**Hand-over after the visit: robotic lawn mower**

The customer moulds plastic housings for garden equipment and now wants a product of its own: a battery mower that works alone inside a buried boundary wire, leaves fine clippings on the lawn and drives home to charge. Volume is 60,000 a year. Works cost must stay under 170 euro, or the retailer drops it.

What the owner needs
- Up to 800 m² of lawn, with each spot passed once a day on average in a 12-hour day, on slopes up to 25%.
- Cutting height from 20 to 50 mm, set without tools.
- It must notice when it hits something or is lifted, and have a stop control that can be reached from above.
- Blades at rest within 2 s of a stop or a lift. IEC 60335-2-107 applies.
- Light enough to carry in one hand: 8.5 kg at most.

Ratings already agreed
- 18 V, 23 W on average, 1.1 hours of mowing per charge.
- IPX5. It stays out in rain and sun, is hosed clean, and works in air up to 40 °C.
- Five seasons of about 1,000 mowing hours each.

What it must fit
- The charging station exists. The mower backs in. Two sprung contacts, 56 mm apart and 149 mm above the ground, deliver 28 V and 1.3 A.
- The station's roof leaves room for a mower 650 mm long, 430 mm wide and 260 mm high.

The maker
- They have no paint shop, yet the retailer wants two greys, a turquoise accent and an orange stop control.
- Assembly is by hand on one bench line. They want parts that go together mostly from above or below, with no adjusting.

**Design reasoning**

## What the lawn and the slope ask for

A cut 220 mm wide at 0.38 m/s covers 0.22 × 0.38 × 3,600 = about 300 m² an hour, or 330 m² a charge. With about 1.6 h to recharge, a 12-hour day holds 4.4 cycles and 1,450 m². That is 1.8 passes over 800 m², and about 1.2 if a third goes on turning and finding the station.

I plan for 7.3 kg, or 72 N. A 25% slope takes 17.4 N, and rolling in grass at a tenth of the weight takes 7.2 N. On wheels of 104 mm radius over the lugs, that is 24.6 × 0.104 / 2 = 1.3 N m each.

The other load cases are a collision at 0.38 m/s (½ × 7.3 × 0.38² = 0.53 J), the whole weight on one wheel, and hose water from any side.

## Wheels round a cutting circle

The blades need distance from the body's edge. A 110 mm radius in a body 390 mm wide leaves about 75 mm to the lower edge at each flank.

| Choice | Taken | Rejected, and why |
|---|---|---|
| Rear support | two casters on a rocking beam | One central caster must swing clear of the guard, so its swivel moves back to about x = 312. It would fit in 650 mm, but a hard push on the end of a stop button near the tail would act outside its support triangle |
| Collision sensing | the whole body floats | A sprung front strip costs less but misses side hits and lifting |
| Cutter | disc with three swinging blades | A rigid bar passes every stone's blow to the motor shaft |
| Height setting | hand knob and cam | A third gearmotor with its driver buys nothing the brief asks for and adds to the works cost |

The driven wheels are in front, 324 mm apart. The cutter sits 128 mm behind their axle. The caster swivels stand at x = 288, y = ±90, where a turning caster passes the guard with about 7 mm to spare. The beam rocks 3.2° each way, so all four wheels touch. It drops 8 mm when the tail is lifted, and two magnets report that.

## One sealed tub, one loose body

Everything electrical except the blade motor, the charging contacts and their lead sits in a tub and lid. Fourteen screws squeeze a 4 mm foam cord to 2.7 mm between them. The body stands on four rubber posts. Four pegs in wide pens end its travel at 5 mm lengthwise and 1.6 mm across. Stopping 0.53 J in 5 mm means a mean force of about 105 N. Hall sensors read the body's shift and lift through the wall, so no sensor wire crosses it. The stop button works the same way: two springs hold it up, and its magnet travels 3 mm in a blind well.

With no paint shop, each colour is its own moulding. The skirt is separate for a second reason: it tucks in under the shell and flares out again over the casters, which a shell drawn upward can't do.

## Driving

Each wheel has a brushless motor with a 120:1 planetary gearbox: 35 rpm, 2.2 N m rated, 4.5 N m peak, against 1.3 N m needed. Brushed motors are cheaper, but 5,000 hours is too long for their brushes. The two gearmotors lie end to end across the tub with about 20 mm between them.

The wheel's mid-plane is 33 mm outside the output bearing. Twice the mower's weight on one wheel gives 143 × 33 / 170 mm³ = 28 MPa in the 12 mm shaft. A hexagon 10 mm across flats and 21 mm long drives the PP hub. At peak torque, half of each flat bears with a mean of 4,500 / (6 × 2.9 × 21 × 1.9) = 6 MPa.

The casters turn on a bent 8 mm stainless rod that is swivel and axle in one. It replaces a fork, an axle and their joints, which also serves the cost. The whole weight on one caster acts 36 mm from the rod's elbow: 72 × 36 / 50 mm³ = 52 MPa.

## Cutting, stopping and changing height

The blade motor gives 0.1 N m at 2,400 rpm, which is 25 W, and drives the disc directly. Each blade weighs about 2.5 g and pulls its pivot with about 14 N.

For stopping, the motor is shorted. Disc and blades have about 6.5 × 10⁻⁴ kg m². The first 7.6 A brake with 7.6 × 0.1 / 1.7 = 0.45 N m, which gives a time constant of 251 × 6.5 × 10⁻⁴ / 0.45 = 0.36 s, so 2% of the speed is left after 1.4 s.

The motor hangs in a cup that slides on two 6 mm rods. A rubber bellows closes the gap to the tub. A cam with a lead of 36 mm moves the cup 30 mm in 300° of knob. Its ledge rises at about 14°, too steep to hold by itself. The cutter's 8 N tries to turn it with 8 × 36 / 2π = 46 N mm. A wave washer pressing with 60 N at a radius of 16 mm resists with 96 N mm even at a friction of 0.1.

The ledge pushes up to 25 mm beside the rods' plane. With bush centres 34 mm apart, the slide would jam at a friction of 34 / (2 × 25) = 0.68. PTFE-lined bushes stay far below that.

## Materials and tools for 60,000 a year

| Pieces | Material | Process |
|---|---|---|
| Shell, window rims, bumper, skirt, charge port, wheels, hub caps, guard | PP | injection moulding |
| Top cover, frame, hatch, rear panel, trims, knob and cap, stop button | ASA, coloured through | injection moulding |
| Tub, lid, battery bracket, bellows ring | PP-GF30 | injection moulding |
| Motor cup, axle housings, caster beam, blade disc, cam pilot | PA6-GF30 | injection moulding; bearing and bush seats machined |
| Caster wheels; height cam | PA6; acetal | injection moulding |
| Posts, bellows; key mat | EPDM; silicone | pressed |
| Blades; charging plates | stainless 420; 304 | stamped; blades hardened and ground |
| Caster stems; disc hub; blade screws | stainless 304; aluminium 6061-T6; bolt steel | bent; turned; headed |
| Drive gaskets; display window and its gasket | EPDM; PC and foam | die-cut |

At this volume a mould pays for itself on every plastic piece that isn't flat. In return it asks for even walls, mostly 2 to 3.6 mm, draft of about 1°, and rounded inside corners. PP is the cheap, tough choice for what gets knocked, in a UV-stabilised grade. ASA keeps its colour where the sun falls flat. The deep reveals of the side windows would be undercuts in the shell, so they are moulded apart and welded in.

## Bought parts and wiring

Gearmotors, blade motor, bearings, seals, collars and the pack of five 18650 cells are bought. Four boards share the work: main, nose, rear and keys. On the main board only the two wheel motors share a plug type, so no lead can go into a socket of another job. The blade motor's lead has a loop for its travel. The charging lead crosses from the floating body to the lid through a sealed M8 connector.

## From tub to top cover

1. Rods go into the tub, then the cutter unit with its cam. Bellows and ring follow from below.
2. Drives go in from the sides, then battery, boards and seal cord.
3. The lid goes on with the cam at the lowest cut. Knob and stop button follow.
4. Guard, hub, disc and blades go on from below, then caster beam and wheels.
5. The body, with bumper, port and skirt, is set on its posts. The top cover snaps on.

Blades come off with one screw each. A straight driver reaches the hub's set screw through a notch in the guard.

## Check against the brief

| Target | Verdict |
|---|---|
| 800 m² daily | met on paper: 1.2 to 1.8 passes |
| Boundary wire, drive home, fine clippings | not shown: the nose and rear boards are to carry loop coils, which aren't in the model yet; they must be drawn, then tried on a lawn |
| 25% slope | torque met, 1.3 of 2.2 N m; grip to be tested, as the front tyres need a friction of about 0.5 |
| 20 to 50 mm, no tools | met: the hand knob moves the blades 15 mm either way from 35 mm |
| Collision and lift noticed | to be tested; sideways travel is only 1.6 mm |
| Stop control reached from above | met: the button stands open on top, near the tail |
| 2 s stop, IEC 60335-2-107 | 1.4 s to 2% of the speed worked out; the sensors' delay and a hot winding must be added to the sum, then all of it tested |
| 8.5 kg | met, 7.3 kg |
| 650 × 430 × 260 mm | met, 580 × 390 × 230 mm |
| 18 V, 23 W, 1.1 h | 37.8 Wh allows 34 W for 1.1 h; the real average is to be tested |
| IPX5, 40 °C | to be tested |
| 5,000 h | missed by the battery: 5,000 / 1.1 = about 4,500 charges, and 18650 cells usually last 500 to 1,000; the rest is to be tested. The pack must become a spare part, changed once or twice a season together with the seal cord: will the customer accept that running cost? |
| Station contacts | met: plates 56 mm apart, 149 mm up |
| Colours without paint | met: shell and top cover in two greys, frame and wheel trims turquoise, stop button orange, all coloured through |
| Assembly from above or below | partly missed: drives, wheels, window rims, hub screw, charging contacts, bump magnet and the pins of beam, hinge and cup go in from the side, front or rear, and six collars on the caster stems are set by hand. The line needs a cradle that tips tub, shell and the smaller units, so that these parts too go in from above, and a jig with fixed stops that places the collars |
| 170 euro | not costed; the hand-set height and one-piece caster stems serve it, but bought parts, mouldings and bench time must be priced before release |

These weak spots stay open. The blade motor's driver is estimated at 114 °C in 45 °C air, against a limit of 125 °C. So the air in the sealed tub may reach 56 °C at most; what it reaches in the sun on a 40 °C day must be worked out. If it is more, the driver needs a larger copper area or a lower current limit. The charger's voltage ratings need confirming before boards are ordered. So does its input limit: near full charge, 21 V × 1.8 A = 37.8 W is more than the station's 28 × 1.3 = 36.4 W, so it must then charge more slowly. The welded window rims leave a visible seam, which the customer has yet to judge.

In the model that follows the pack can already be changed, with body, knob and lid off; cradle and jig are still to be designed. The customer's answers on the pack and the seam, the missing loop coils, the costing and the driver's temperature hold up its release; cradle and jig need only be ready when the line starts.

design.py (build123d, millimetres) builds the pieces and their assembly, and ends with product, the parts list, where each made piece names the folder of its shop programs. Its other words: bodies: what moves as one, the first standing still; joins: how the copies of a body hold; joints: a tree, each at 0 in the pose drawn; holds_by: the pair that keeps a setting, or hand, or load; lifted: off the floor for this move; stops: copies that meet at the end of a range; couples: gears, screws, belts and cables; followers: pushed along until they touch; rolls: how it runs on the floor; springs: their two ends; cables: drawn only; order: each copy with the way it comes from, and how far; show: about six seconds of the product at work; along: threaded on before the wire is fixed; slings: cloth or cord fast to two bodies; yearly: how many are made in a year; spec: the ratings, loads, sizes and flows of such a product; turn: leaves its place by turning; drives: what moves each axis; tools: tool points with their payload; unit: two parts of one bought reducer or screw. Part 1 of 4:

FILE: design.py
"""Robotic lawn mower with two driven front wheels, two rear casters and a razor disc.

The drive axle lies at x = 0, the nose points to -x, the floor is z = 0. Large mouldings have the mower's origin.
"""
import functools
import math

from build123d import *


# ---------------------------------------------------------------- sizes of the body
WALL, THIN = 3, 2.4  # walls of the large and of the small mouldings
DRAFT, PIN_DRAFT = 1, 0.7  # degrees, on walls and on core pins
SLOPE = math.tan(math.radians(DRAFT))
SHUT_OFF = 4  # degrees, on faces where the two halves of a mould shut on each other
COVE, THIN_COVE, RIB_COVE = WALL / 2, THIN / 2, 0.8  # inside radii between walls, and at the roots of ribs
SNAP_ROOM = 0.25  # behind the barbs of the caps
GRIP = 0.08  # interference of a bearing in its bored seat, and of a pin under its knurl
AXLE_SEAT, SWIVEL_SEAT = 24 - GRIP, 22 - GRIP
SEAM = 0.8  # gap between two body panels
FLOAT, SWAY, LIFT = 5, 1.6, 5  # the body gives this far along, across (at its pegs) and upward (at its posts)

# Plan outlines are the control points of a spline, one row a station from nose (0) to tail (11).
WAIST = [(-219, 0), (-206, 77), (-176, 135), (-121, 191), (-53, 194), (15, 194), (86, 193), (162, 189), (242, 171), (316, 133), (360, 72), (366, 0)]
FRAME_OVAL = [(-122, 0), (-117, 29), (-102, 53), (-76, 71), (-41, 77), (10, 78), (76, 78), (142, 75), (198, 72), (236, 58), (258, 34), (265, 0)]
HATCH_OVAL = [(-93, 0), (-89, 21), (-79, 37), (-60, 48), (-33, 53), (12, 54), (76, 53), (140, 52), (190, 51), (221, 41), (238, 24), (244, 0)]
COVER_HOLE = [(-94, 0), (-90, 22), (-80, 38), (-61, 49), (-33, 54), (12, 55), (76, 54), (135, 53), (176, 53), (194, 53), (196, 30), (196, 0)]
SHOULDER_INSET = [14, 11, 8, 6, 6, 6, 6, 6, 7, 8, 8, 9]
COVER_INSET = [30, 28, 25, 22, 19, 20, 22, 24, 25, 25, 25, 25]
NOSE_STEP = [1, 1, 0.5, 0, 0, 0, 0, 0, 0, 0, 0, 0]  # share of the ledge above the bumper
# Heights along the length, as (x, z).
CROWN = [(-200, 168), (-160, 187), (-120, 201), (-80, 212), (0, 218), (100, 215), (200, 206), (280, 194), (360, 182)]
CAMBER = [(-200, 9), (-100, 11.5), (0, 13), (100, 13.5), (200, 10.5), (360, 5)]  # fall of the cover 100 to the side
HUMP_TOP, HUMP_Y, HUMP_R, HUMP_RISE, HUMP_BLEND = 227, 170, 106, 0.35, 29
SHOULDER = [(-220, 157), (-120, 160), (120, 166), (240, 172), (360, 179)]
ARCH_TOP, ARCH_R = 211, 96
CREASE = [(-220, 108), (-150, 109), (-100, 111), (0, 122), (96, 135), (171, 143), (252, 149), (370, 153)]
HATCH_CROWN, HATCH_CAMBER = [(-100, 217), (-40, 219.5), (20, 219.5), (100, 217), (180, 212), (250, 205.5)], 6
# Heights round the outline, as (station, z).
HEM = [(0, 125), (1, 123), (1.6, 122), (1.9, 121), (2.1, 117), (2.3, 104), (2.45, 83), (2.56, 61), (2.64, 53), (2.8, 52), (3.3, 50), (4, 46), (4.8, 45), (5.4, 50),
       (5.8, 58), (5.9, 65), (6, 78), (6.15, 87), (6.4, 93), (7.2, 108), (8.2, 128), (9, 140), (10, 147), (11, 148)]
BUMPER_HEM = [(0, 72), (1, 71), (1.8, 69), (2.1, 66), (2.25, 59), (2.4, 53), (2.6, 52)]
BUMPER_END = 2.58
DOT_COLUMNS, SKIRT_DOTS, DOT_STEP, DOT_LOW, DOT_PITCH = 11, 8, 0.16, 77, 11
SKIRT_START = 5.91
SKIRT_HEM = [(5.9, 61), (6.1, 62), (6.3, 57), (6.5, 49), (6.75, 45), (7.1, 46), (8, 51), (9, 58), (9.4, 64), (9.8, 71), (10.3, 74), (11, 75)]
SKIRT_FLARE = [(5.9, -1), (6.1, 2), (6.4, 6), (6.8, 8), (7.5, 5), (8, -4), (8.5, -19), (9, -31), (9.3, -34), (9.6, -28), (9.8, -15), (10, -3), (10.3, 2), (10.6, 5), (11, 7)]  # inset of its hem
SKIRT_NECK = [(5.9, -0.5), (6.1, 4), (6.4, 8), (6.8, 10), (8, 10), (9, 8), (9.6, 5), (10, 5), (10.3, 8), (10.6, 11), (11, 13)]  # inset under the shell's edge
FLUTES, FLUTE_DEPTH, FLUTE_LEAN = (6.7, 7.38, 8.12), 4, 0.3  # stations of the three steps at the hem
WINDOW_R, WINDOW_Z, REVEAL, REVEAL_T = 100, 102, 8.5, 2
WINDOW_SILL = [(-100, 101), (-15, 101), (94, 129)]
COVER_T, COVER_LIP, DECK_DROP, REBATE = 3, 4, 7, 3
SEAM_X, SEAM_GAP = 187, 2  # between hatch and rear panel
NOTCH_X, NOTCH_R = -91, 20
RIB_START, RIB_PITCH, RIB_COUNT = 20, 11.5, 8
HINGE_X, HINGE_Z, HINGE_D, HINGE_Y, HINGE_LENGTH, HATCH_SWING = 169, 205.5, 4, 33.5, 24, 90
SPAR_Y, SPAR_T, SPAR_DROP = 48.5, 3.6, 8  # the hatch's two spars: outer face, thickness at the hinge, depth under it
HATCH_FEET, HATCH_REST = [(-52, 43), (-52, -43)], 212.5
STOP_FRONT, STOP_REAR, STOP_BOW, STOP_HALF, STOP_TOP, STOP_BLEND, STOP_TRAVEL = 259, 290, 9, 42, 202.5, 2.5, 3
PORT_HALF, PORT_TOP_HALF, PORT_FLOOR, PORT_TOP, PORT_BACK = 64, 52, 146, 171, 331
# Fixings under the top cover
BUMPER_WELLS = [(-156, 88, 116), (-122, 138, 100)]  # x, y, height of the lug
SKIRT_WELLS = [(152, 142, 93), (245, 115, 118), (313, 66, 134)]
CLIPS = [(-160, 50, 180), (118, 146, 90), (218, 129, 90), (283, 92, 90)]  # x, y, way that the catch faces
CLIP_DROP, LUG_W = 17, 15
POSTS, POST_FOOT, POST_HEAD, POST_NECK, POST_TAIL = [(-70, 123), (190, 112)], 138, 166, 9, 11
PEGS, PEG_D, PEG_L, PEG_END = [(-62, 84), (128, 86)], 8, 14, 165
FRAME_SCREWS, PANEL_SCREWS = [(-76, 53), (50, 65), (200, 58)], [(212, 18)]
STOP_MAGNET, LIFT_MAGNET, MAGNET_H, RING_MAGNET, BUMP_MAGNET, HATCH_MAGNET = 8, 10, 3, (5, 20, 5), (-188, 0, 102), (48, 21, 208)
YAW = round(math.degrees(SWAY / (PEGS[1][0] + PEG_L / 2 - PEGS[0][0])), 2)  # the tail swings this far about the front pegs

# Thread-forming screws for plastics: diameter, head, pilot hole, clearance hole, boss.
BIG, SMALL = (4.2, 8, 3.3, 4.6, 8.6), (2.9, 5.5, 2.3, 3.3, 6.2)

# ---------------------------------------------------------------- sizes of the chassis
TUB_PLAN, TUB_CORNER = [(-170, 36), (-100, 100), (140, 100), (308, 52)], 25
FLOOR, RIM, ROOF, SHELF, SHELF_X, HULL = 72, 138, 164, 122, 245, 3.5
BED = FLOOR + HULL
CORD, FLANGE = 4, 8  # seal cord, width of the rim
JOINT = RIM + CORD  # the two halves meet here
EARS = [(-181, 20), (-127, 90), (-48, 111), (52, 111), (125, 111), (225, 88), (319, 20)]
CONSOLE_FRONT, CONSOLE_REAR, CONSOLE_HALF, CONSOLE = -82, 171, 45, 200
KEYS_X, KEY_STEP, CORNER_KEYS, DISPLAY_X, DISPLAY, GLASS = -26, 14, (12, 28), 24, (28, 52), (36, 60, 5.6)
STOP_X, STOP_GUIDE, STOP_FOOT, STOP_END, STOP_PLUNGER = 278, 50, 175, 146, 12
STOP_COLLAR = STOP_FOOT + 5  # the collar of the plunger's well reaches up inside the button
SOCKET, SOCKET_TURN, SOCKET_WALL, VENT = (200, -26), -40, 3, (200, 40)
SERVICE, SERVICE_D, SERVICE_WALL = (-144, 0), 16, 1.5
CABLE_FORK = (286, -65, 170)
EAR_D, HANDLE_X, HANDLE_HALF, HANDLE_LOW = 13, 335, 38, 110
PLATE_Y, PLATE_Z, PLATE_T, PLATE_W, PLATE_L, SLEEVE_D = 28, 157, 0.5, 14, 22, 5
BATTERY, BATTERY_X, BATTERY_POSTS = (68, 94, 21), -78, [(-78, 56)]
# Boards: centre, height of the underside, size, screws from the centre.
PCB = 1.6
MAIN_BOARD = ((57, 0), 118, (60, 168), [(-25, 78), (25, 78), (-25, 0)])
NOSE_BOARD = ((-140, 0), 86, (38, 64), [(13, 26)])
REAR_BOARD = ((274, 0), 134, (40, 84), [(-14, 34)])
KEY_BOARD = ((-3, 0), 189, (112, 78), [(-51, 16), (4.5, 31), (51, 31)])

# ---------------------------------------------------------------- sizes of the drives and wheels
AXLE, TRACK, TYRE_R, TYRE_W, LUGS = 104, 324, 100, 28, 16
SPOKES, FULL_SPOKE, SPOKE_ANGLE, SPOKE_W, SLOT_W, FACE = 6, 4, 80, 24, 17, 11
TRIM_OUT, TRIM_IN, TRIM_TIP, SLOT_END, TRIM_SCREW, TRIM_PEG, TRIM_T = 88.5, 83, 31.5, 42, 36.8, 85.7, 2.2
PEG_SLOT, TRIM_SOCKET, TRIM_HOLE = (1.4, 2.6), 7.2, 3.6  # radial slots centre the trim however it shrinks; its bosses and screws stand free
CAP_R, CAP_TOP_R, CAP_H, CAP_LEG = 22, 13, 9.5, 6.6
CAP_BARB = CAP_LEG + SNAP_ROOM
MOUNT_Y, MOUNT_HOLES, MOUNT_BORE, MOUNT_T = 112, (56, 40), 46, 3.5
GEAR_D, GEAR_L, GEAR_PCD, CAN_L, GEAR_RATIO = 42, 40, 36, 58, 120
SHAFT_D, HUB_FLATS, HUB_IN, HUB_OUT, BEARING_AT, SEAL_AT = 12, 10, -17, 4, 14, 21.5
CASTER_X, CASTER_Y, CASTER_R, CASTER_W, CASTER_NOTCHES, TRAIL, STEM_D = 288, 90, 38, 28, 24, 25, 8
STEM_TOP, STEM_KNEE, STEM_ELBOW, STEM_SIDE, STEM_BEND, STEM_END, CASTER_HUB = 126, 77, 70, 26, 10, -14.4, 7.6
COLLAR_W = 8  # shaft collar DIN 705 A8
BEAM_Z, BEAM_LOW, BEAM_HIGH, BEAM_HALF, BEAM_ROCK, BEAM_DROP, LIFT_Y = 104, -9, 13, 9, 3.2, 8, 36
CHEEK_HALF, CHEEK_LOW, CHEEK_GAP, ROCK_GAP = 24, BEAM_Z - BEAM_DROP - 9, 0.7, 1  # the beam's two cheeks, and their room to its faces and to its stop lugs

# ---------------------------------------------------------------- sizes of the cutter, with heights from the blades or from the floor
CUTTER_X, CUT_HEIGHT, CUT_TRAVEL, CUT_R = 128, 35, 15, 110
CUP_TRAVEL = CUT_TRAVEL + 0.6  # the knob meets its stops before the cup does
DISC_R, DISC_LOW, DISC_SEAT, DISC_T, PIVOT_R, DISC_PCD = 95, 1.1, 2.6, 2.7, 84, 29
BLADE, BLADE_HOLE, BLADE_BEVEL, BLADE_LAND = (35, 18, 0.6), 6.4, 15, 0.05
HUB_R, HUB_T, HUB_PILOT, HUB_PILOT_H, HUB_CHAMFER, ARBOR, SPINDLE = 20, 8, 14, 2.5, 0.5, 8, 10
INSERT_D, INSERT_L, INSERT_FLANGE, INSERT_RIM = 5.6, 8, 7, 0.8
CUP_FLOOR, CUP_RIM, CUP_R, CUP_EAR, CUP_ARM = 22, 107, 32, 65, 87
MOTOR_D, MOTOR_L, MOTOR_PCD, MOTOR_PILOT, MOTOR_SEAL, SEAL_GROOVE, MOTOR_BACK = 52, 48, 40, 22, (46, 1.5), 1.15, 17
MOTOR_TOP = CUP_FLOOR + WALL + MOTOR_L - 3  # its rear face, with a boss 3 high and two tapped holes
TOWER_R, TOWER, CLAMP_R, CLAMP_SCREWS, CLAMP_T, CLAMP_DEEP = 63.5, 98, 56, 8, 3.6, 11
LIP, LIP_T = 2, 1.6  # rubber lips and gaskets, free and squeezed
BEAD_R, BEAD, SLEEVE_R, SLEEVE_LIP, FOLD_T = 50, 0.5, 34.5, 1.2, 2.3  # the bellows: upper bead and its squeeze, lower sleeve and its lip, wall along the radius
GUARD_HEM, GUARD_RIBS = 6, 12
ROD_Y, ROD_D, ROD_L, BUSH_D, BUSH_L = 75, 6, 90, 8, 8
BUSH_SEAT = BUSH_D - GRIP
PILOT_TOP, CAM_BORE, CAM_TUBE = 135, 8.8, 92
CAM_LEAD, CAM_R, CAM_DRUM, CAM_T, CAM_MID, CAM_TOP, CAM_STEM, FOLLOWER_D = 36, 25, 18, 3, 114, 176.6, 14, 4
DIAL, DIAL_R, KNOB_R, KNOB_TOP, KEY_TOP, KEY_D, KEY_FLATS = 190, 34, 22, 209, 201, 11, (4.2, 3.8)
KNOB_LOW, KNOB_CAP_R, KNOB_LEGS, WAVE, DIAL_DRAIN = DIAL + 0.4, 10.3, 3, (29, 34.6, 0.4, 1.7), 3
SEAL_LEAD, STEM_LEAD, SEAT_LEAD = 20, 1.6, 1.1  # the dial's O-ring goes in over two tapers: their angle, and their lengths on the stem and in the lid
KNOB_BARB, KNOB_CAP_LOW, KNOB_CAP_FLAT = KEY_TOP - SNAP_ROOM, KNOB_TOP - 0.8, KNOB_CAP_R - 0.6
KNOB_TURN = CUT_TRAVEL / CAM_LEAD * 360
FOLLOWER_GAP = (CAM_T + FOLLOWER_D) / 2 * math.hypot(1, CAM_LEAD / (2 * math.pi * 20.5)) + 0.05
FOLLOWERS = (CAM_MID - FOLLOWER_GAP - 0.2, CAM_MID + FOLLOWER_GAP)  # the upper pin carries, the lower has play

# Keyed plugs on the boards; only the two wheel motors have the same one
SERIES = {"VH": (3.96, 8.5, 16.5, 10), "XH": (2.5, 5.8, 10, 3), "PH": (2, 4.5, 8, 2)}  # pitch, width, height when mated, amperes
PLUG_KINDS = {"Battery plug": ("VH", 3), "Blade plug": ("VH", 8), "Motor plug": ("XH", 8), "Charge plug": ("XH", 2), "Sensor plug": ("PH", 9), "Rear plug": ("PH", 7), "Ribbon plug": ("PH", 11)}
PLUGS = {"battery": (MAIN_BOARD, "J1", (-23, -15), 0, "Battery plug"), "left motor": (MAIN_BOARD, "J2", (-24, -44), 0, "Motor plug"), "right motor": (MAIN_BOARD, "J3", (-24, 44), 0, "Motor plug"),
         "blade motor": (MAIN_BOARD, "J4", (23, 22), 0, "Blade plug"), "nose": (MAIN_BOARD, "J5", (-24, 17), 0, "Sensor plug"), "keys": (MAIN_BOARD, "J6", (0, 78), 90, "Ribbon plug"),
         "rear": (MAIN_BOARD, "J7", (0, -78), 90, "Rear plug"), "charge": (MAIN_BOARD, "J8", (24, -62), 0, "Charge plug"),
         "nose end": (NOSE_BOARD, "J1", (13, 0), 0, "Sensor plug"), "rear end": (REAR_BOARD, "J1", (-14, -17), 0, "Rear plug"),
         "keys end": (KEY_BOARD, "J1", (50, 0), 0, "Ribbon plug")}  # board, reference, place on it, angle, piece


# ---------------------------------------------------------------- curves and sculpted surfaces
def blend(values, u, odd=False):
    """A cubic B-spline over the stations, mirrored at nose and tail."""
    last = len(values) - 1
    i = max(min(math.floor(u), last - 1), 0)
    t = u - i
    weights = ((1 - t) ** 3, 3 * t ** 3 - 6 * t * t + 4, -3 * t ** 3 + 3 * t * t + 3 * t + 1, t ** 3)
    return sum(w / 6 * values[last - abs(last - abs(j))] * (-1 if odd and not 0 <= j <= last else 1) for j, w in enumerate(weights, i - 1))


def level(rows, x):
    """A fair curve through the rows (x, value), which doesn't overshoot between them."""
    rates = [(b[1] - a[1]) / (b[0] - a[0]) for a, b in zip(rows, rows[1:])]
    slopes = [rates[0], *(2 * p * q / (p + q) if p * q > 0 else 0 for p, q in zip(rates, rates[1:])), rates[-1]]
    k = min(max(sum(r[0] <= x for r in rows) - 1, 0), len(rows) - 2)
    h = rows[k + 1][0] - rows[k][0]
    t = (x - rows[k][0]) / h
    return (1 + 2 * t) * (1 - t) ** 2 * rows[k][1] + t * t * (3 - 2 * t) * rows[k + 1][1] + h * t * (1 - t) * ((1 - t) * slopes[k] - t * slopes[k + 1])


def ease(a, b, reach):
    """The higher of two surfaces, with a blend where they meet."""
    return max(a, b) + (max(reach - abs(a - b), 0) / reach) ** 3 * reach / 6


def fade(t):
    t = min(max(t, 0), 1)
    return t * t * (3 - 2 * t)


def steps(start, end, count):
    return [start + (end - start) * k / count for k in range(count + 1)]


def plan(rows, u, inset=0.0, z=0.0):
    """The point of a plan outline at station u, moved inward by inset."""
    xs, ys = zip(*rows)
    point = lambda v: Vector(blend(xs, v), blend(ys, v, odd=True), z)
    way = (point(u + 1e-4) - point(u - 1e-4)).normalized()
    return point(u) + Vector(way.Y, -way.X) * inset


def top(x, y):
    """Height of the top cover: a cambered crown, and a hump over each wheel."""
    dome = level(CROWN, x) - level(CAMBER, x) * (y / 100) ** 2
    return ease(dome, HUMP_TOP - x * x / (2 * HUMP_R) - HUMP_RISE * (HUMP_Y - abs(y)), HUMP_BLEND)


def hatch_top(x, y):
    return level(HATCH_CROWN, x) - HATCH_CAMBER * (y / 100) ** 2


def on(surface, p, drop=0.0):
    return Vector(p.X, p.Y, surface(p.X, p.Y) - drop)


def tangent(surface, x, y, drop):
    """The plane that touches a surface from below, at that depth."""
    lean = ((surface(x - 4, y) - surface(x + 4, y)) / 8, (surface(x, y - 4) - surface(x, y + 4)) / 8, 1)
    return Plane((x, y, surface(x, y) - drop), z_dir=lean)


def inside(profile, depth):
    """A profile (inset, z) that rises and runs inward, moved into its own wall."""
    ways = [Vector(b[1] - a[1], a[0] - b[0]).normalized() for a, b in zip(profile, profile[1:])]
    moves = [(a + b) * (depth / (1 + a.dot(b))) for a, b in zip(ways[:1] + ways, ways + ways[-1:])]
    return [(p[0] + m.X, p[1] + m.Y) for p, m in zip(profile, moves)]


def ring(section, stations):
    """A solid lofted round the mower and mirrored across it. section(u) gives the closed cross-section
    as runs of points; each run becomes one smooth face, and a straight face joins it to the next."""
    cuts = [section(u) for u in stations]
    flat = [[p for run in cut for p in run] for cut in cuts]
    count, bands, first = len(flat[0]), [], 0
    for run in cuts[0]:
        last = first + len(run) - 1
        bands += [list(range(first, last + 1))] * (last > first) + [[last, (last + 1) % count]]
        first = last + 1
    faces = []
    for side in (1, -1):
        rails = []
        for i in range(count):
            points = [Vector(cut[i].X, side * cut[i].Y, cut[i].Z) for cut in flat]
            ways = [(points[b] - points[a]) / (stations[b] - stations[a]) for a, b in ((0, 1), (-2, -1))]
            ways = [Vector(0, w.Y, 0) if abs(p.Y) < 1e-6 else w for w, p in zip(ways, (points[0], points[-1]))]
            rails.append(Edge.make_spline(points, ways, parameters=stations, scale=False))
        skin = [f for band in bands for f in Shell.make_loft([Wire([rails[i]]) for i in band], ruled=len(band) == 2).faces()]
        for end in (0, -1):
            if abs(flat[end][0].Y) > 1e-6:
                corners = [rail.position_at(-end) for rail in rails]
                at_end = lambda e: all(any((Vector(v) - c).length < 1e-4 for c in corners) for v in e.vertices())
                faces.append(Face(Wire(list({tuple(round(c, 3) for c in e.center()): e for f in skin for e in f.edges() if at_end(e)}.values()))))
        faces += skin
    return Solid(Shell(faces))


# ---------------------------------------------------------------- features
def pair(rows):
    """Each row, and its mirror image on the other side."""
    return [(r[0], side * r[1], *r[2:]) for r in rows for side in ((1, -1) if r[1] else (1,))]


def taper(x, y, tip, root, d, draft=DRAFT):
    """A drafted boss or core pin, d across at its tip."""
    h = abs(root - tip)
    return Solid.make_cone(d / 2, d / 2 + h * math.tan(math.radians(draft)), h, Plane((x, y, tip), z_dir=(0, 0, root - tip)))


def pin(x, y, z0, z1, d):
    return Solid.make_cylinder(d / 2, abs(z1 - z0), Plane((x, y, min(z0, z1))))


def slot_face(centres, d):
    r, h = d / 2, centres / 2
    return Face(Wire([Edge.make_line((-h, -r), (h, -r)), Edge.make_three_point_arc((h, -r), (h + r, 0), (h, r)), Edge.make_line((h, r), (-h, r)), Edge.make_three_point_arc((-h, r), (-h - r, 0), (-h, -r))]))


def oblong(x, y, tip, root, centres, d):
    """A drafted boss or core with two round ends along x, d across at its tip."""
    wide = d + 2 * abs(root - tip) * math.tan(math.radians(PIN_DRAFT))
    return Solid.make_loft([Pos(x, y, z) * slot_face(centres, w).outer_wire() for z, w in ((tip, d), (root, wide))], ruled=True)


def pilot(x, y, floor, mouth, screw):
    """The cored hole in which a screw forms its thread."""
    return taper(x, y, floor, mouth, screw[2] - 2 * abs(mouth - floor) * math.tan(math.radians(PIN_DRAFT)), PIN_DRAFT)


def waisted(x, y, z0, middle, z1, d):
    """A guide bore that two drafted pins form, d across where they meet."""
    return taper(x, y, middle, z0, d, PIN_DRAFT) + taper(x, y, middle, z1, d, PIN_DRAFT)


def lead_in(x, y, mouth, deep, d, size):
    """The chamfer at the mouth of a hole of diameter d that runs from there toward the height deep."""
    return Solid.make_cone(d / 2 + size, d / 2 - 0.3, size + 0.3, Plane((x, y, mouth), z_dir=(0, 0, deep - mouth)))


def rod(start, end, d):
    way = Vector(end) - Vector(start)
    return Solid.make_cylinder(d / 2, way.length, Plane(start, z_dir=way))


def block(x0, x1, y0, y1, z0, z1):
    return Solid.make_box(abs(x1 - x0), abs(y1 - y0), abs(z1 - z0), Plane((min(x0, x1), min(y0, y1), min(z0, z1))))


def rib(start, end, tip, root, t=1.6, draft=0.6):
    """A drafted rib between two points of the plan, t thick at its tip."""
    a, b = Vector(*start), Vector(*end)
    along = (b - a).normalized()
    across = Vector(-along.Y, along.X)
    grow = abs(root - tip) * math.tan(math.radians(draft))
    loop = lambda z, g: Wire.make_polygon([p + along * (e * g) + across * (s * (t / 2 + g)) + Vector(0, 0, z) for p, e, s in ((a, -1, -1), (b, 1, -1), (b, 1, 1), (a, -1, 1))])
    return Solid.make_loft([loop(tip, 0), loop(root, grow)], ruled=True)


def hung(solid, surface, x, y, drop):
    """A boss or rib that ends inside the wall of a curved surface."""
    return solid.split(tangent(surface, x, y, drop), keep=Keep.BOTTOM)


def prism(points, z0, z1):
    return Solid.extrude(Face(Wire.make_polygon([(x, y, z0) for x, y in points])), (0, 0, z1 - z0))


def profile_face(points):
    """A section in the xz plane from its corners (x, z); a third number rounds that corner."""
    face = Face(Wire.make_polygon([(x, 0, z) for x, z, *_ in points]))
    for x, z, radius in (p for p in points if len(p) > 2):
        face = face.fillet_2d(radius, face.vertices().sort_by_distance((x, 0, z))[:1])
    return face


def turned(points):
    """A solid of revolution about z, from its half section (r, z)."""
    return Solid.revolve(profile_face(points), 360, Axis.Z)


def edges_at(shape, z):
    """The edges that lie level at that height."""
    return [e for e in shape.edges() if all(abs((e @ t).Z - z) < 0.01 for t in (0, 0.3, 1))]


def creases(shape):
    """The edges at which two faces meet at more than 30 degrees."""
    sides = {}
    for face in shape.faces():
        for edge in face.edges():
            sides.setdefault(edge, []).append(face.normal_at(edge @ 0.5))
    return ShapeList(e for e, normals in sides.items() if normals[0].get_angle(normals[-1]) > 30)


def scooped(core, mouth, radius):
    """A core with all its edges rounded, except those round its mouth at that height."""
    return core.fillet(radius, creases(core) - edges_at(core, mouth))


def stud(at, normal, r, h):
    """A raised dot, r in radius and h high."""
    ball = (r * r + h * h) / (2 * h)
    return Solid.make_sphere(ball, Plane(at - normal * (ball - h), z_dir=normal), angle1=math.degrees(math.asin(max(ball - h - 0.4, 0) / ball)))


# ---------------------------------------------------------------- the floating body
ROUND = steps(0, 11, 66)
SHELL_STATIONS = steps(0, 1.8, 9)[:-1] + steps(1.8, 2.8, 20)[:-1] + steps(2.8, 5.6, 18)[:-1] + steps(5.6, 6.3, 14)[:-1] + steps(6.3, 11, 24)
BUMPER_STATIONS = [u for u in SHELL_STATIONS if u < BUMPER_END - 0.04] + [BUMPER_END]
SKIRT_STATIONS = sorted({round(u, 3) for u in steps(SKIRT_START, 6.55, 10) + steps(8.4, 11, 26) + [f + d for f in FLUTES for d in (-0.09, -0.06, -0.03, 0, 0.03, 0.06, 0.12, 0.2)]
                         + [7.0, 7.1, 7.2, 7.7, 7.82, 7.94]})
SKIRT_ROWS = (1, 0.95, 0.86, 0.74, 0.59, 0.43, 0.28, 0.14, 0.04, 0)  # shares of the way from neck to hem


def crease(u):
    return ease(level(CREASE, plan(WAIST, u).X), level(HEM, u) + 2, 10)


def flank(u, z):
    """Inset of the wall below the crease: it stands out by its draft instead of tucking in."""
    return (z - crease(u)) * SLOPE


def shell_profile(u):
    """The shell from its hem over crease and shoulder to the edge of the top cover, as (inset, z)."""
    wide, lip, step, low = blend(SHOULDER_INSET, u), blend(COVER_INSET, u), blend(NOSE_STEP, u), crease(u)
    x = plan(WAIST, u, wide).X
    corner = Vector(wide - 0.5, ease(level(SHOULDER, x), ARCH_TOP - x * x / (2 * ARCH_R), 24))
    ridge = Vector(lip - 1, on(top, plan(WAIST, u, lip)).Z - COVER_LIP - 1.5)
    before, after = corner + (Vector(0.3 * wide * step, low) - corner).normalized() * 5, corner + (ridge - corner).normalized() * 5
    side = [(before.X * (t + step * 0.7 * (fade(t * 1.7 - 0.1) - t)), low + (before.Y - low) * t) for t in steps(0, 1, 6)]
    fillet_ = [before * (1 - t) ** 2 + corner * (2 * t * (1 - t)) + after * (t * t) for t in (0.5, 1)]
    hem = level(HEM, u)
    return [(flank(u, hem), hem), *side, *((p.X, p.Y) for p in fillet_), (ridge.X, ridge.Y)]


def shell_skin(u, depth):
    """Runs of points over the shell and its deck, that deep under the outer face."""
    profile = shell_profile(u)
    start = plan(WAIST, u, blend(COVER_INSET, u) + 7)
    moved = inside(profile + [(blend(COVER_INSET, u) + 7, on(top, start, DECK_DROP).Z)], depth)
    moved[:2] = [(i + depth, z) for i, z in profile[:2]]
    p = [plan(WAIST, u, i, z) for i, z in moved]
    deck = [on(top, start + (plan(FRAME_OVAL, u, -4) - start) * t, DECK_DROP + depth) for t in steps(0, 1, 6)]
    return [p[:1], p[1:8], p[9:10], p[10:11], deck] if depth else [p[:1], p[1:10], p[10:11], deck]


def back(runs):
    return [run[::-1] for run in runs[::-1]]


def clip_floor(x, y):
    return round(top(x, y) - CLIP_DROP)


def shell_pockets(grow):
    """Wells and pockets that are sunk into the deck: their room (grow 0), or with their wall."""
    wells = [(x, y, z + 17, 8, 0.7) for x, y, z in pair(BUMPER_WELLS + SKIRT_WELLS[:2])] + [(x, y, PORT_FLOOR + THIN + 17, 8, 0.7) for x, y, _ in pair(SKIRT_WELLS[2:])]
    seats = [(x, y, POST_HEAD + THIN, 19, 2) for x, y in pair(POSTS)] + [(x, y, clip_floor(x, y), 20, 2) for x, y, _ in pair(CLIPS)]
    return [(x, y, taper(x, y, z - grow, 235, d + 2 * grow, draft)) for x, y, z, d, draft in wells + seats]


def clip_places():
    return [Location((x, y, clip_floor(x, y)), math.copysign(way, y or 1)) for x, y, way in pair(CLIPS)]


@functools.cache
def window(side, gap=REVEAL_T):
    """The arched window beside a wheel, widened by gap, as the slide that forms it."""
    (front, sill), bend, rear = [(x, z - gap) for x, z in WINDOW_SILL]
    with BuildSketch(Plane.XZ) as opening:
        with Locations((0, WINDOW_Z)):
            Circle(WINDOW_R + gap)
        with BuildLine():
            FilletPolyline((front - 9, sill), bend, (2 * rear[0] - bend[0], 2 * rear[1] - bend[1]), radius=160 + gap)
            Polyline((2 * rear[0] - bend[0], 2 * rear[1] - bend[1]), (200, 240), (front - 9, 240), (front - 9, sill))
        make_face(mode=Mode.INTERSECT)
        fillet([v for v in opening.vertices() if abs(v.X) > 90], 6 + gap)
    edge = opening.sketch.faces()[0].outer_wire()
    grown = lambda y, f: Pos(0, side * y, 0) * edge.scale(f, about=(0, 0, WINDOW_Z + 40))
    return Solid.make_loft([grown(166, 0.952), grown(276, 1.15)], ruled=True)


@functools.cache
def port_outline(gap, x0, x1):
    """The rear opening, as a prism along x."""
    lean = (PORT_HALF - PORT_TOP_HALF) / (PORT_TOP - PORT_FLOOR)
    with BuildSketch(Plane.YZ.offset(x0)) as mouth:
        Polygon(*[(s * y, z) for s, y, z in ((-1, PORT_HALF + gap + 30 * lean, PORT_FLOOR - 30), (1, PORT_HALF + gap + 30 * lean, PORT_FLOOR - 30),
                                             (1, PORT_TOP_HALF + gap, PORT_TOP + gap), (-1, PORT_TOP_HALF + gap, PORT_TOP + gap))], align=None)
        fillet(mouth.vertices().group_by(Axis.Y)[-1], 9 + gap)
    return Solid.extrude(mouth.sketch.faces()[0], (x1 - x0, 0, 0))


def bowed(front, rear, half, z, bow=STOP_BOW):
    """The plan of the stop button: two arcs between straight sides."""
    return Wire([Edge.make_three_point_arc((front, -half, z), (front + bow, 0, z), (front, half, z)), Edge.make_line((front, half, z), (rear, half, z)),
                 Edge.make_three_point_arc((rear, half, z), (rear + bow, 0, z), (rear, -half, z)), Edge.make_line((rear, -half, z), (front, -half, z))])


@functools.cache
def shell_blank():
    """The shell before its slides have cut the windows."""
    with BuildPart() as shell:
        add(ring(lambda u: shell_skin(u, 0) + back(shell_skin(u, WALL)), SHELL_STATIONS))
        mid = DECK_DROP + WALL / 2
        add([hung(cup, top, x, y, mid) for x, y, cup in shell_pockets(THIN)])
        add([hung(oblong(x, y, PEG_END, 230, PEG_L, PEG_D), top, x, y, mid) for x, y in pair(PEGS)])  # pegs that limit the float
        x, y, z = CABLE_FORK  # pinches the jacket of the charging lead
        add([hung(taper(x, y + s * 3.6, z - 4, 230, 3.2, PIN_DRAFT), top, x, y, mid) for s in (1, -1)])
        tips = pair(BUMPER_WELLS + SKIRT_WELLS[:2]) + [(x, y, PORT_FLOOR + THIN) for x, y, _ in pair(SKIRT_WELLS[2:])]
        add([taper(x, y, z, z + 15.5, BIG[4]) for x, y, z in tips])
        nose = ring(lambda u: shell_skin(u, WALL / 2)[:4] + [[plan(WAIST, u, 40, 120)]], steps(0, 1, 5))
        add([rib((-230, y), (x - EAR_D / 2 - FLOAT - 0.2, y), RIM - 5, 175, THIN) & nose for x, y in pair(EARS[:1])])  # in a collision they land on the chassis
        add([cup for _, _, cup in shell_pockets(0)], mode=Mode.SUBTRACT)
        add([pilot(x, y, z + 15.5, z, BIG) for x, y, z in tips] + [oblong(x, y, round(top(x, y)) - 12, PEG_END, PEG_L, 3.4) for x, y in pair(PEGS)], mode=Mode.SUBTRACT)
        add([pin(x, y, POST_HEAD - 1, POST_HEAD + 4, POST_NECK) + lead_in(x, y, POST_HEAD, 200, POST_NECK, 0.7) for x, y in pair(POSTS)], mode=Mode.SUBTRACT)
        catch = [(-2.4, -6.4), (1.4, -6.4), (1.4, -2.6), (0.1, -2.6), (0.1, 2.6), (1.4, 2.6), (1.4, 6.4), (-2.4, 6.4)]  # a slot with a tongue
        add([place * prism(catch, -4, 1) for place in clip_places()], mode=Mode.SUBTRACT)
        with BuildSketch(Plane.XY.offset(172)):  # the deck is open over the wheels and round the stop button
            with Locations((0, 148), (0, -148)):
                RectangleRounded(112, 30, 8)
            with Locations((STOP_FRONT + 17, 0)):
                RectangleRounded(72, 2 * STOP_GUIDE + 14, 6)
        extrude(amount=58, mode=Mode.SUBTRACT)
        add(port_outline(SEAM, PORT_BACK + 6, 400), mode=Mode.SUBTRACT)
    return shell.part


def make_shell():
    with BuildPart() as shell:
        add(shell_blank())
        add([window(1), window(-1)], mode=Mode.SUBTRACT)
    return shell.part


def flank_layer(outer, inner):
    """What lies between two depths under the shell's flank, carried on far above and below it."""
    def face(u, depth):
        hem, *side = shell_profile(u)[:10]
        return [[plan(WAIST, u, i + depth, z) for i, z in run] for run in ([(hem[0], 30)], side, [(side[-1][0], 260)])]
    return ring(lambda u: face(u, outer) + back(face(u, inner)), SHELL_STATIONS)


@functools.cache
def make_right_window_rim():
    """The deep reveal of a window would be an undercut in the shell, so it is moulded apart and welded into a tapered seat"""
    with BuildPart() as rim:
        add(window(1) - window(1, 0))
        add(flank_layer(0, REVEAL), mode=Mode.INTERSECT)
    return rim.part


def make_left_window_rim():
    with BuildPart() as rim:
        add(make_right_window_rim().mirror(Plane.XZ))
    return rim.part


def bumper_section(u, outer=0.0, inner=WALL):
    high = level(HEM, u) - SEAM * math.hypot(1, (level(HEM, u + 0.01) - level(HEM, u - 0.01)) / 1.5)
    low = level(BUMPER_HEM, u)
    return [[plan(WAIST, u, flank(u, z) + d, z)] for z, d in ((low, outer), (high, outer), (high, inner), (low, inner))]


def bumper_lugs():
    """For each well: where its lug leaves the wall."""
    return [(min((plan(WAIST, u, 1.6) for u in steps(0, 3, 300)), key=lambda p: abs(p.Y - abs(y))).X, x, y, z) for x, y, z in pair(BUMPER_WELLS)]


@functools.cache
def bumper_blank():
    with BuildPart() as bumper:
        add(ring(bumper_section, BUMPER_STATIONS))
        wall = ring(lambda u: [[plan(WAIST, u, i, z)] for i, z in ((1.4, 60), (1.4, 130), (60, 130), (60, 60))], steps(0, 3, 12))
        for root, x, y, z in bumper_lugs():  # lugs for the screws
            turn = Plane((0, y, z - WALL / 2), x_dir=(0, 1, 0), z_dir=(1, 0, 0))
            channel = [rib((-7.2, 0), (7.2, 0), x + 7, root - 14, WALL - 0.4, PIN_DRAFT), *(rib((a, -9), (a, 0), x + 6, root - 14, 1.6, PIN_DRAFT) for a in (-6, 6))]
            add((turn * (channel[0] + channel[1:])) & wall)
        x, y, z = BUMP_MAGNET
        along = Plane((0, y, z), z_dir=(1, 0, 0))
        add(along * taper(0, 0, x, plan(WAIST, 0, 1.4).X, BIG[4] - 0.6, PIN_DRAFT))  # the magnet's post
        add(along * pilot(0, 0, plan(WAIST, 0, WALL).X, x, BIG), mode=Mode.SUBTRACT)
        dots = []
        for column in range(DOT_COLUMNS):
            u, r = (column + 0.5) * DOT_STEP, 1.7 - 0.07 * column
            for z in [DOT_LOW + DOT_PITCH * (k + column % 2 / 2) for k in range(4)]:
                at, out = plan(WAIST, u, flank(u, z), z), plan(WAIST, u, -1) - plan(WAIST, u)
                dots += [stud(Vector(at.X, s * at.Y, z), Vector(out.X, s * out.Y, 0), r, 0.42 * r) for s in (1, -1)]
        add(dots)
    return bumper.part


def bumper_holes():
    return [pin(x, y, z - 5, z + 2, BIG[3]) for x, y, z in pair(BUMPER_WELLS)]


def make_bumper():
    with BuildPart() as bumper:
        add(bumper_blank())
        add(bumper_holes(), mode=Mode.SUBTRACT)
    return bumper.part


def skirt_profile(u, shares=SKIRT_ROWS):
    """The skirt from its hem up to the seam, as (station, inset, z): flutes lean back, and it flares over the casters."""
    starts = (FLUTES[0] - 0.45, *FLUTES)
    flute = sum(min(max((u - a) / (b - a), 0), 1) * (1 - fade((u - b + 0.05) / 0.1)) for a, b in zip(starts, FLUTES)) * FLUTE_DEPTH
    lean = FLUTE_LEAN * fade((u - 6.2) / 0.5) * (1 - fade((u - 8.3) / 1.2))
    v = u + lean
    seam = level(HEM, v) - SEAM * math.hypot(1, (level(HEM, v + 0.01) - level(HEM, v - 0.01)) / 1.5)
    low, neck = level(SKIRT_HEM, u), level(SKIRT_NECK, u)
    high = seam - min(9, 0.22 * (seam - low))
    bell, cove = fade((u - 7.8) / 0.7), 0.3 + 0.18 * fade((u - 8.7) / 0.5)
    rows = []
    for t in shares:
        out = (1 - 0.84 * bell) * t + 0.84 * bell * fade((t - cove) / (1 - cove))
        rows.append((u + lean * (0.55 * (1 - t) + 0.45 * (1 - t) ** 3), neck + (level(SKIRT_FLARE, u) - neck) * out + flute * (1 - t ** 2), high + (low - high) * t))
    return rows + [(v, flank(v, seam) + 0.4, seam)]


def skirt_skin(u, depth, shares=SKIRT_ROWS):
    rows = skirt_profile(u, shares)
    moved = inside([r[1:] for r in rows[:-1]], depth)
    moved = [(rows[0][1] + depth, rows[0][2]), *moved[1:-1], (rows[-2][1] + depth, rows[-2][2]), (rows[-1][1] + 1.2 * depth, rows[-1][2])]
    p = [plan(WAIST, r[0], i, z) for r, (i, z) in zip(rows, moved)]
    return [p[:-1], p[-1:]]


def skirt_lugs():
    """For each well: the point of the neck that its lug starts from."""
    necks = [skirt_skin(u, 1.8)[0][-1] for u in steps(6.2, 10.6, 220)]
    across = lambda x, y: (lambda p: abs(p.X - x)) if x < 300 else (lambda p: abs(p.Y - abs(y)))
    return [(Vector(x, math.copysign(n.Y, y)) if x < 300 else Vector(n.X, y), x, y, z) for x, y, z in pair(SKIRT_WELLS) for n in [min(necks, key=across(x, y))]]


def make_skirt():
    with BuildPart() as skirt:
        add(ring(lambda u: skirt_skin(u, 0) + back(skirt_skin(u, WALL)), SKIRT_STATIONS))
        hollow = ring(lambda u: [skirt_skin(u, WALL / 2)[0], *([plan(WAIST, skirt_profile(u)[k][0], 75, z)] for k, z in ((-2, 160), (0, 40)))], SKIRT_STATIONS)
        for root, x, y, z in skirt_lugs():  # lugs for the screws
            way = (Vector(x, y) - Vector(root.X, root.Y)).normalized()
            start, across = root - way * 6, Vector(-way.Y, way.X) * 6
            webs = [rib(start + across * s, Vector(x, y) + across * s + way * 6, z - 12, z - 1, 2, DRAFT) for s in (1, -1)]
            add((rib(start, Vector(x, y) + way * 7, z, z - WALL, LUG_W) + webs) & hollow)
        add([taper(x, y, PORT_FLOOR, z - 1, BIG[4] + 0.6) for x, y, z in pair(SKIRT_WELLS[2:])])
        add([taper(x, y, z - WALL, PORT_FLOOR + 1, BIG[3], PIN_DRAFT) for x, y, z in pair(SKIRT_WELLS)], mode=Mode.SUBTRACT)
        dots = []
        for column in range(SKIRT_DOTS):
            u = 11 - (column + 0.5) * DOT_STEP
            face = lambda v, k: skirt_skin(v, 0, steps(1, 0, 9))[0][k]
            for k in range(4 + column % 2, 9, 2):
                at, out = face(u, k), (face(u, k + 1) - face(u, k - 1)).cross(face(u + 0.01, k) - face(u - 0.01, k)).normalized()
                dots += [stud(Vector(at.X, s * at.Y, at.Z), Vector(out.X, s * out.Y, out.Z), 1.5, 0.6) for s in (1, -1)]
        add(dots)
        add(port_outline(SEAM, PORT_BACK, 400) & block(300, 400, -90, 90, PORT_FLOOR - 0.3, 200), mode=Mode.SUBTRACT)
    return skirt.part


def cover_skin(u, depth):
    """Runs of points over the top cover, from its bevelled lip down into the rebate for the frame."""
    lip, f = blend(COVER_INSET, u), depth / COVER_T
    edge = on(top, plan(WAIST, u, lip)).Z
    start, end = plan(WAIST, u, lip + 3.5 + 0.4 * depth), plan(FRAME_OVAL, u, -0.6 - depth)
    sheet = [on(top, start + (end - start) * t, depth) for t in steps(0, 1, 12)]
    first, hole = plan(FRAME_OVAL, u, -0.4 - 0.9 * depth), plan(COVER_HOLE, u)
    ledge = [on(top, first + (hole - first) * t, REBATE + depth) for t in (0, 0.5, 1)]
    return [[plan(WAIST, u, lip + 0.9 * depth, edge - COVER_LIP)], [plan(WAIST, u, lip + 0.1 + depth, edge - COVER_LIP + 1.4 - 0.6 * f)], sheet, ledge]


def screw_floor(x, y):
    return round(top(x, y) - 10)


def cover_pockets(grow):
    return [(x, y, taper(x, y, screw_floor(x, y) - grow, 230, SMALL[4] + 1 + 2 * grow)) for x, y in pair(FRAME_SCREWS + PANEL_SCREWS)]


def clip_windows():
    """The eyes of the cover's tabs, as the slides that form them. A ramp of 50 degrees lets go under a firm pull."""
    eye = [(-3, 0.4), (-3, -THIN - 0.1), (0.1, -THIN - 0.1), (1.3, -THIN - 1.1), (400, -THIN - 1.1), (400, 0.4)]
    return [place * Solid.extrude(Face(Wire.make_polygon([(x, -3, z) for x, z in eye])), (0, 6, 0)) for place in clip_places()]

@functools.cache
def cover_blank():
    with BuildPart() as cover:
        add(ring(lambda u: cover_skin(u, 0) + back(cover_skin(u, COVER_T)), ROUND))
        add([hung(cup, top, x, y, REBATE + COVER_T / 2) for x, y, cup in cover_pockets(1.8)])
        add([taper(HINGE_X, s * 56.4, HINGE_Z - HINGE_D / 2 - 0.1, top(HINGE_X, 56) - REBATE - 1.4, 3.4) for s in (1, -1)])  # cradles of the hinge pins
        for place in clip_places():  # tabs that snap into the deck
            x, y = place.position.X, place.position.Y
            add(hung(place * rib((0, -8), (0, 8), 0, 30, 1.9, PIN_DRAFT), top, x, y, COVER_T / 2))
            tab = ((1, -0.95, 0.95, 6.1), (-THIN - 3, -0.87, 0.87, 6), (-THIN - 6, -0.83, 0.05, 5.6))  # z, back, front, half width
            add(place * Solid.make_loft([Wire.make_polygon([(a, -w, z), (b, -w, z), (b, w, z), (a, w, z)]) for z, a, b, w in tab], ruled=True))
        add([cup for _, _, cup in cover_pockets(0)] + [pin(x, y, 180, 215, SMALL[3]) for x, y in pair(FRAME_SCREWS + PANEL_SCREWS)], mode=Mode.SUBTRACT)
        add(Solid.extrude(Face(bowed(STOP_FRONT - 17, STOP_REAR + FLOAT + 1.5, STOP_HALF + 2 * SWAY, 175)), (0, 0, 40)), mode=Mode.SUBTRACT)
    return cover.part


def make_top_cover():
    with BuildPart() as cover:
        add(cover_blank())
        add(clip_windows(), mode=Mode.SUBTRACT)
    return cover.part


def frame_slope(u, t):
    """A point of the frame's sloping face, from its foot (0) to its crest (1)."""
    foot, crest = on(top, plan(FRAME_OVAL, u)), on(hatch_top, plan(HATCH_OVAL, u, -5), 0.4)
    return foot + (crest - foot) * t - Vector(0, 0, 2 * t * (1 - t))


def frame_section(u):
    low = lambda rows, inset: [on(top, plan(rows, u, inset), REBATE - 0.2)]
    crest = [frame_slope(u, 1), on(hatch_top, plan(HATCH_OVAL, u, -3.2), -0.2), on(hatch_top, plan(HATCH_OVAL, u, -0.6), -0.1)]
    foot, corner, eave = low(HATCH_OVAL, -2.1), on(hatch_top, plan(HATCH_OVAL, u, -2.4), 2.2), frame_slope(u, 0.93) - Vector(0, 0, THIN)
    before, after = [corner + (p - corner).normalized() * COVE for p in (foot[0], eave)]
    under = [[before, before * 0.275 + corner * 0.45 + after * 0.275, after], [eave], [frame_slope(u, 0.2) - Vector(0, 0, THIN)]]  # rounded under the crest
    return [low(FRAME_OVAL, -0.1), [frame_slope(u, t) for t in (0, 0.5, 0.97)], crest, low(HATCH_OVAL, -0.35), foot, *under, low(FRAME_OVAL, 2.2)]


def make_frame():
    pin_end = HINGE_Y + HINGE_LENGTH + 0.4
    with BuildPart() as frame:
        add(ring(frame_section, ROUND))
        for x, y in pair(FRAME_SCREWS):
            off = lambda p: math.hypot(p.X - x, p.Y - abs(y))
            u = min(steps(0, 11, 220), key=lambda v: off(frame_slope(v, 0.5)))
            t = min(steps(0.1, 0.9, 16), key=lambda v: off(frame_slope(u, v)))
            at, normal = frame_slope(u, t), frame_normal(u, t)
            roof = Plane((at.X, math.copysign(at.Y, y), at.Z - 1.2), z_dir=(normal.X, normal.Y * math.copysign(1, y), normal.Z))
            add(taper(x, y, screw_floor(x, y), 230, SMALL[4]).split(roof, keep=Keep.BOTTOM))
            add(pilot(x, y, screw_floor(x, y) + 8.5, screw_floor(x, y), SMALL), mode=Mode.SUBTRACT)
        for x, y in HATCH_FEET:  # rests of the hatch
            add(rib((x, y - math.copysign(3, y)), (x, y + math.copysign(6.6, y)), HATCH_REST, HATCH_REST - THIN, 8))
        for s in (1, -1):  # bearings of the hinge pins between two ribs, open below
            roof = Plane((HINGE_X, s * pin_end, HINGE_Z + 2.9), z_dir=(0.08, s * 0.45, 1))
            add([rib((x, s * 52.6), (x, s * (pin_end + 1)), HINGE_Z - 1.6, HINGE_Z + 4.5, 2).split(roof, keep=Keep.BOTTOM) for x in (HINGE_X - HINGE_D / 2 - 1.3, HINGE_X + HINGE_D / 2 + 1.3)])
            add(rod((HINGE_X, s * 48, HINGE_Z), (HINGE_X, s * pin_end, HINGE_Z), HINGE_D + 0.3) + block(HINGE_X - HINGE_D / 2 - 0.15, HINGE_X + HINGE_D / 2 + 0.15, s * 48, s * pin_end, 195, HINGE_Z), mode=Mode.SUBTRACT)
        dots, run, column = [], 5.5, 0
        for a, b in zip(steps(0, 8.3, 830), steps(0, 8.3, 830)[1:]):
            run += (frame_slope(b, 0.5) - frame_slope(a, 0.5)).length
            if run >= 11:
                run, column = run - 11, column + 1
                for t in (0.22, 0.47, 0.72) if column % 2 and b < 7.2 else (0.34, 0.6):
                    at, normal = frame_slope(b, t), frame_normal(b, t)
                    dots += [stud(Vector(at.X, s * at.Y, at.Z), Vector(normal.X, s * normal.Y, normal.Z), 1.2, 0.45) for s in (1, -1)]
        add(dots)
    return frame.part


def frame_normal(u, t):
    return (frame_slope(u, t + 0.01) - frame_slope(u, t - 0.01)).cross(frame_slope(u + 0.01, t) - frame_slope(u - 0.01, t)).normalized()


@functools.cache
def lid_sheet():
    """The oval sheet from which hatch and rear panel are cut, with its fine ribs."""
    xs = steps(-100, 250, 20)

    def slice_(x):
        arc = lambda drop, ys: Edge.make_three_point_arc(*[on(hatch_top, Vector(x, y), drop) for y in ys])
        upper, lower = arc(0, (-60, 0, 60)), arc(THIN, (60, 0, -60))
        return Wire([upper, Edge.make_line(upper @ 1, lower @ 0), lower, Edge.make_line(lower @ 1, upper @ 0)])

    half = [plan(HATCH_OVAL, u, 0.6, 195) for u in steps(0, 11, 44)]
    oval = Wire([Edge.make_spline(half + [Vector(p.X, -p.Y, p.Z) for p in half[-2:0:-1]], periodic=True)])
    with BuildPart() as sheet:
        add(Solid.make_loft([slice_(x) for x in xs]))
        for k in range(RIB_COUNT):
            y = (k - (RIB_COUNT - 1) / 2) * RIB_PITCH
            wedge = lambda x: Wire.make_polygon([(x, y + dy, hatch_top(x, y) + dz) for dy, dz in ((-0.9, -0.5), (0.9, -0.5), (0.35, 0.4), (-0.35, 0.4))])
            add(Solid.make_loft([wedge(x) for x in steps(RIB_START, 232 - y * y / 70, 10)]))
        add(Solid.extrude(Face(oval), (0, 0, 30)), mode=Mode.INTERSECT)
    return sheet.part


def hinge_bores():
    return [rod((HINGE_X, s * (HINGE_Y - 1), HINGE_Z), (HINGE_X, s * 120, HINGE_Z), HINGE_D - GRIP) for s in (1, -1)]


SPAR_LOW = HINGE_Z - SPAR_DROP
SPAR = [(-36, 211, 1.6, -2), (30, 206, 1.6, 0), (100, SPAR_LOW, 1.8, 0), (138, SPAR_LOW, 1.8, 0), (152, SPAR_LOW, SPAR_T, 0), (SEAM_X - SEAM_GAP / 2 - 0.5, SPAR_LOW, SPAR_T, 0.2)]  # x, lower edge, thickness, lean of the end


def spar_section(side, x, low, thick, lean):
    """A section across a spar, whose inner face runs into the hatch with a radius."""
    high = hatch_top(x, SPAR_Y) - THIN / 2
    grow = (high - low) * math.tan(math.radians(PIN_DRAFT))
    root, under = -thick - grow, high - THIN / 2
    corners = [(x + lean * (z - low) / (high - low), side * (SPAR_Y + dy), z) for dy, z in ((-thick, low), (0, low), (grow, high), (root - 1.8, high), (root - 1.8, under + 0.5), (root, under - 0.25))]
    face = Face(Wire.make_polygon(corners))
    return face.fillet_2d(RIB_COVE, face.vertices().sort_by_distance(corners[-1])[:1]).outer_wire()


@functools.cache
def hatch_blank():
    with BuildPart() as hatch:
        add(lid_sheet())
        split(bisect_by=Plane.YZ.offset(SEAM_X - SEAM_GAP / 2), keep=Keep.BOTTOM)
        add(pin(NOTCH_X, 0, 200, 230, 2 * NOTCH_R), mode=Mode.SUBTRACT)  # finger notch
        for x, y in HATCH_FEET:
            add(hung(taper(x, y, HATCH_REST, 225, 3.5), hatch_top, x, y, THIN / 2))
        x, y, z = HATCH_MAGNET  # its socket, over the sensor on the key board
        add(hung(taper(x, y, z, 225, STOP_MAGNET + 2.8), hatch_top, x, y, THIN / 2))
        add([pin(x, y, z, z + MAGNET_H, STOP_MAGNET + 0.2), hung(taper(x, y, 218, z, STOP_MAGNET - 1), hatch_top, x, y, THIN)], mode=Mode.SUBTRACT)
        for s in (1, -1):  # spars and knuckles
            add(Solid.make_loft([spar_section(s, *row) for row in SPAR], ruled=True))
            add(hung(rib((HINGE_X, s * HINGE_Y), (HINGE_X, s * (SPAR_Y - 1)), HINGE_Z - HINGE_D, 215, 2 * HINGE_D), hatch_top, HINGE_X, s * (HINGE_Y + SPAR_Y) / 2, THIN / 2))
    return hatch.part


def make_hatch():
    with BuildPart() as hatch:
        add(hatch_blank())
        add(hinge_bores(), mode=Mode.SUBTRACT)
    return hatch.part


def make_rear_panel():
    with BuildPart() as panel:
        add(lid_sheet())
        split(bisect_by=Plane.YZ.offset(SEAM_X + SEAM_GAP / 2), keep=Keep.TOP)
        for x, y in pair(PANEL_SCREWS):
            add(hung(taper(x, y, screw_floor(x, y), 220, SMALL[4]), hatch_top, x, y, THIN / 2))
            add(pilot(x, y, screw_floor(x, y) + 11, screw_floor(x, y), SMALL), mode=Mode.SUBTRACT)
    return panel.part


def port_wire(x, inset):
    """A section across the charging port, that far inside its outer face."""
    corners = [(PORT_HALF - 1.6 * inset, PORT_FLOOR + inset), (PORT_TOP_HALF - 0.6 * inset, PORT_TOP - inset)]
    face = Face(Wire.make_polygon([(x, s * y, z) for s, (y, z) in zip((1, 1, -1, -1), corners + corners[::-1])]))
    return face.fillet_2d(9 - inset, face.vertices().group_by(Axis.Z)[-1]).outer_wire()


def port_room():
    """The funnel and its two screw holes, as the slide that forms them."""
    funnel = Solid.make_loft([port_wire(PORT_BACK, THIN + 0.3), port_wire(PORT_BACK + 90, THIN - 0.9)], ruled=True)
    return funnel + [rod((PORT_BACK - THIN - 0.5, y, PLATE_Z), (PORT_BACK + 1, y, PLATE_Z), SLEEVE_D + 0.1) for y in (PLATE_Y, -PLATE_Y)]


@functools.cache
def port_blank():
    with BuildPart() as port:
        add(Solid.make_loft([port_wire(PORT_BACK - THIN - 1, 0), port_wire(380, 0)], ruled=True))
        split(bisect_by=Plane((PORT_BACK - THIN, 0, PLATE_Z), z_dir=(1, 0, -SLOPE / 2)), keep=Keep.TOP)
        add(Solid.make_cone(237, 228, 27, Plane((129, 0, PORT_FLOOR - 1))), mode=Mode.INTERSECT)  # flush with the tail
        for x, y, _ in pair(SKIRT_WELLS[2:]):  # ears
            add(prism([(x - 6, y + math.copysign(6, y)), (x + 6, y + math.copysign(6, y)), (PORT_BACK + 8, y * 0.9), (PORT_BACK + 8, y * 0.7), (PORT_BACK - THIN, y * 0.7), (x - 6, y - math.copysign(5, y))],
                      PORT_FLOOR, PORT_FLOOR + THIN))
            add(pin(x, y, PORT_FLOOR - 1, PORT_FLOOR + 4, BIG[3]), mode=Mode.SUBTRACT)
    return port.part


def make_charge_port():
    with BuildPart() as port:
        add(port_blank())
        add(port_room(), mode=Mode.SUBTRACT)
    return port.part


PLATE_BEND, PLATE_UP, PLATE_HOLE = 1, 5, 3.2  # inner radius; metal above the screw
PLATE_DOWN = PLATE_Z - PORT_FLOOR - THIN - 0.35


def make_charging_plate():
    """An angle: its upright leg is screwed to the back of the port, and the station's contact slides onto the other."""
    with BuildPart() as plate:
        with BuildSketch(Plane.XZ) as side:
            Polygon((0, -PLATE_DOWN), (PLATE_L, -PLATE_DOWN), (PLATE_L, PLATE_T - PLATE_DOWN), (PLATE_T, PLATE_T - PLATE_DOWN), (PLATE_T, PLATE_UP), (0, PLATE_UP), align=None)
            corner = lambda x, z: side.vertices().sort_by_distance((x, z, 0))[0]
            fillet(corner(PLATE_T, PLATE_T - PLATE_DOWN), PLATE_BEND)
            fillet(corner(0, -PLATE_DOWN), PLATE_BEND + PLATE_T)
        extrude(amount=PLATE_W / 2, both=True)
        add(rod((-1, 0, 0), (2, 0, 0), PLATE_HOLE), mode=Mode.SUBTRACT)
    return plate.part


def make_stop_button():
    shelf, ball, tilt = 192, 420, 0.13
    centre = Vector(STOP_X + 2, 0, STOP_TOP) - Vector(tilt, 0, 1).normalized() * ball
    front = STOP_FRONT - STOP_BOW
    hull = lambda inset, z0, z1, f, grow: Solid.make_loft([bowed(f + i, STOP_REAR - i, STOP_HALF - i, z) for i, z in ((inset, z0), (inset + grow, z1))], ruled=True)
    dome = lambda drop: Solid.make_sphere(ball - drop, Plane(centre, x_dir=(0, 0, -1), z_dir=(0, 1, 0)))
    with BuildPart() as button:
        add(hull(-0.4, STOP_FOOT, shelf, front, 0.4))
        crown = hull(0, shelf, shelf + 14, STOP_FRONT, 5.5) & dome(0)
        add(crown.fillet(STOP_BLEND, [e for e in crown.edges() if e.center().Z > shelf + 0.1]))
        add(scooped(hull(THIN - 0.4, STOP_FOOT, shelf - THIN, front, 0.4), STOP_FOOT, THIN_COVE), mode=Mode.SUBTRACT)
        add(scooped(hull(THIN, shelf - THIN - 2, shelf + 14, STOP_FRONT, 5.9) & dome(THIN), shelf - THIN - 2, THIN_COVE), mode=Mode.SUBTRACT)
        add(taper(STOP_X, 0, STOP_END, 215, STOP_PLUNGER - 0.4, PIN_DRAFT) & dome(THIN / 2))  # plunger for the magnet
        add((taper(STOP_X, 0, 215, STOP_END, 5.6, PIN_DRAFT) & dome(THIN)) + pin(STOP_X, 0, STOP_END, STOP_END + MAGNET_H, STOP_MAGNET + 0.2), mode=Mode.SUBTRACT)
        for s in (1, -1):  # feet that slide on the two posts
            add(block(STOP_X - 6, STOP_X + 6, s * (STOP_HALF - 1), s * STOP_GUIDE, STOP_FOOT, STOP_FOOT + THIN) + pin(STOP_X, s * STOP_GUIDE, STOP_FOOT, STOP_FOOT + THIN, 12))
            add(pin(STOP_X, s * STOP_GUIDE, STOP_FOOT - 1, STOP_FOOT + 4, SMALL[4] + 0.6), mode=Mode.SUBTRACT)
    return button.part


SPRING_D, SPRING_WIRE, SPRING_COILS, SPRING_FREE = 9, 0.7, 4, 15.5


def make_stop_spring():
    with BuildPart() as spring:
        add(pin(0, 0, 0, STOP_FOOT - ROOF, SPRING_D))
        add(pin(0, 0, 0, STOP_FOOT - ROOF, SPRING_D - 2 * SPRING_WIRE), mode=Mode.SUBTRACT)
    return spring.part
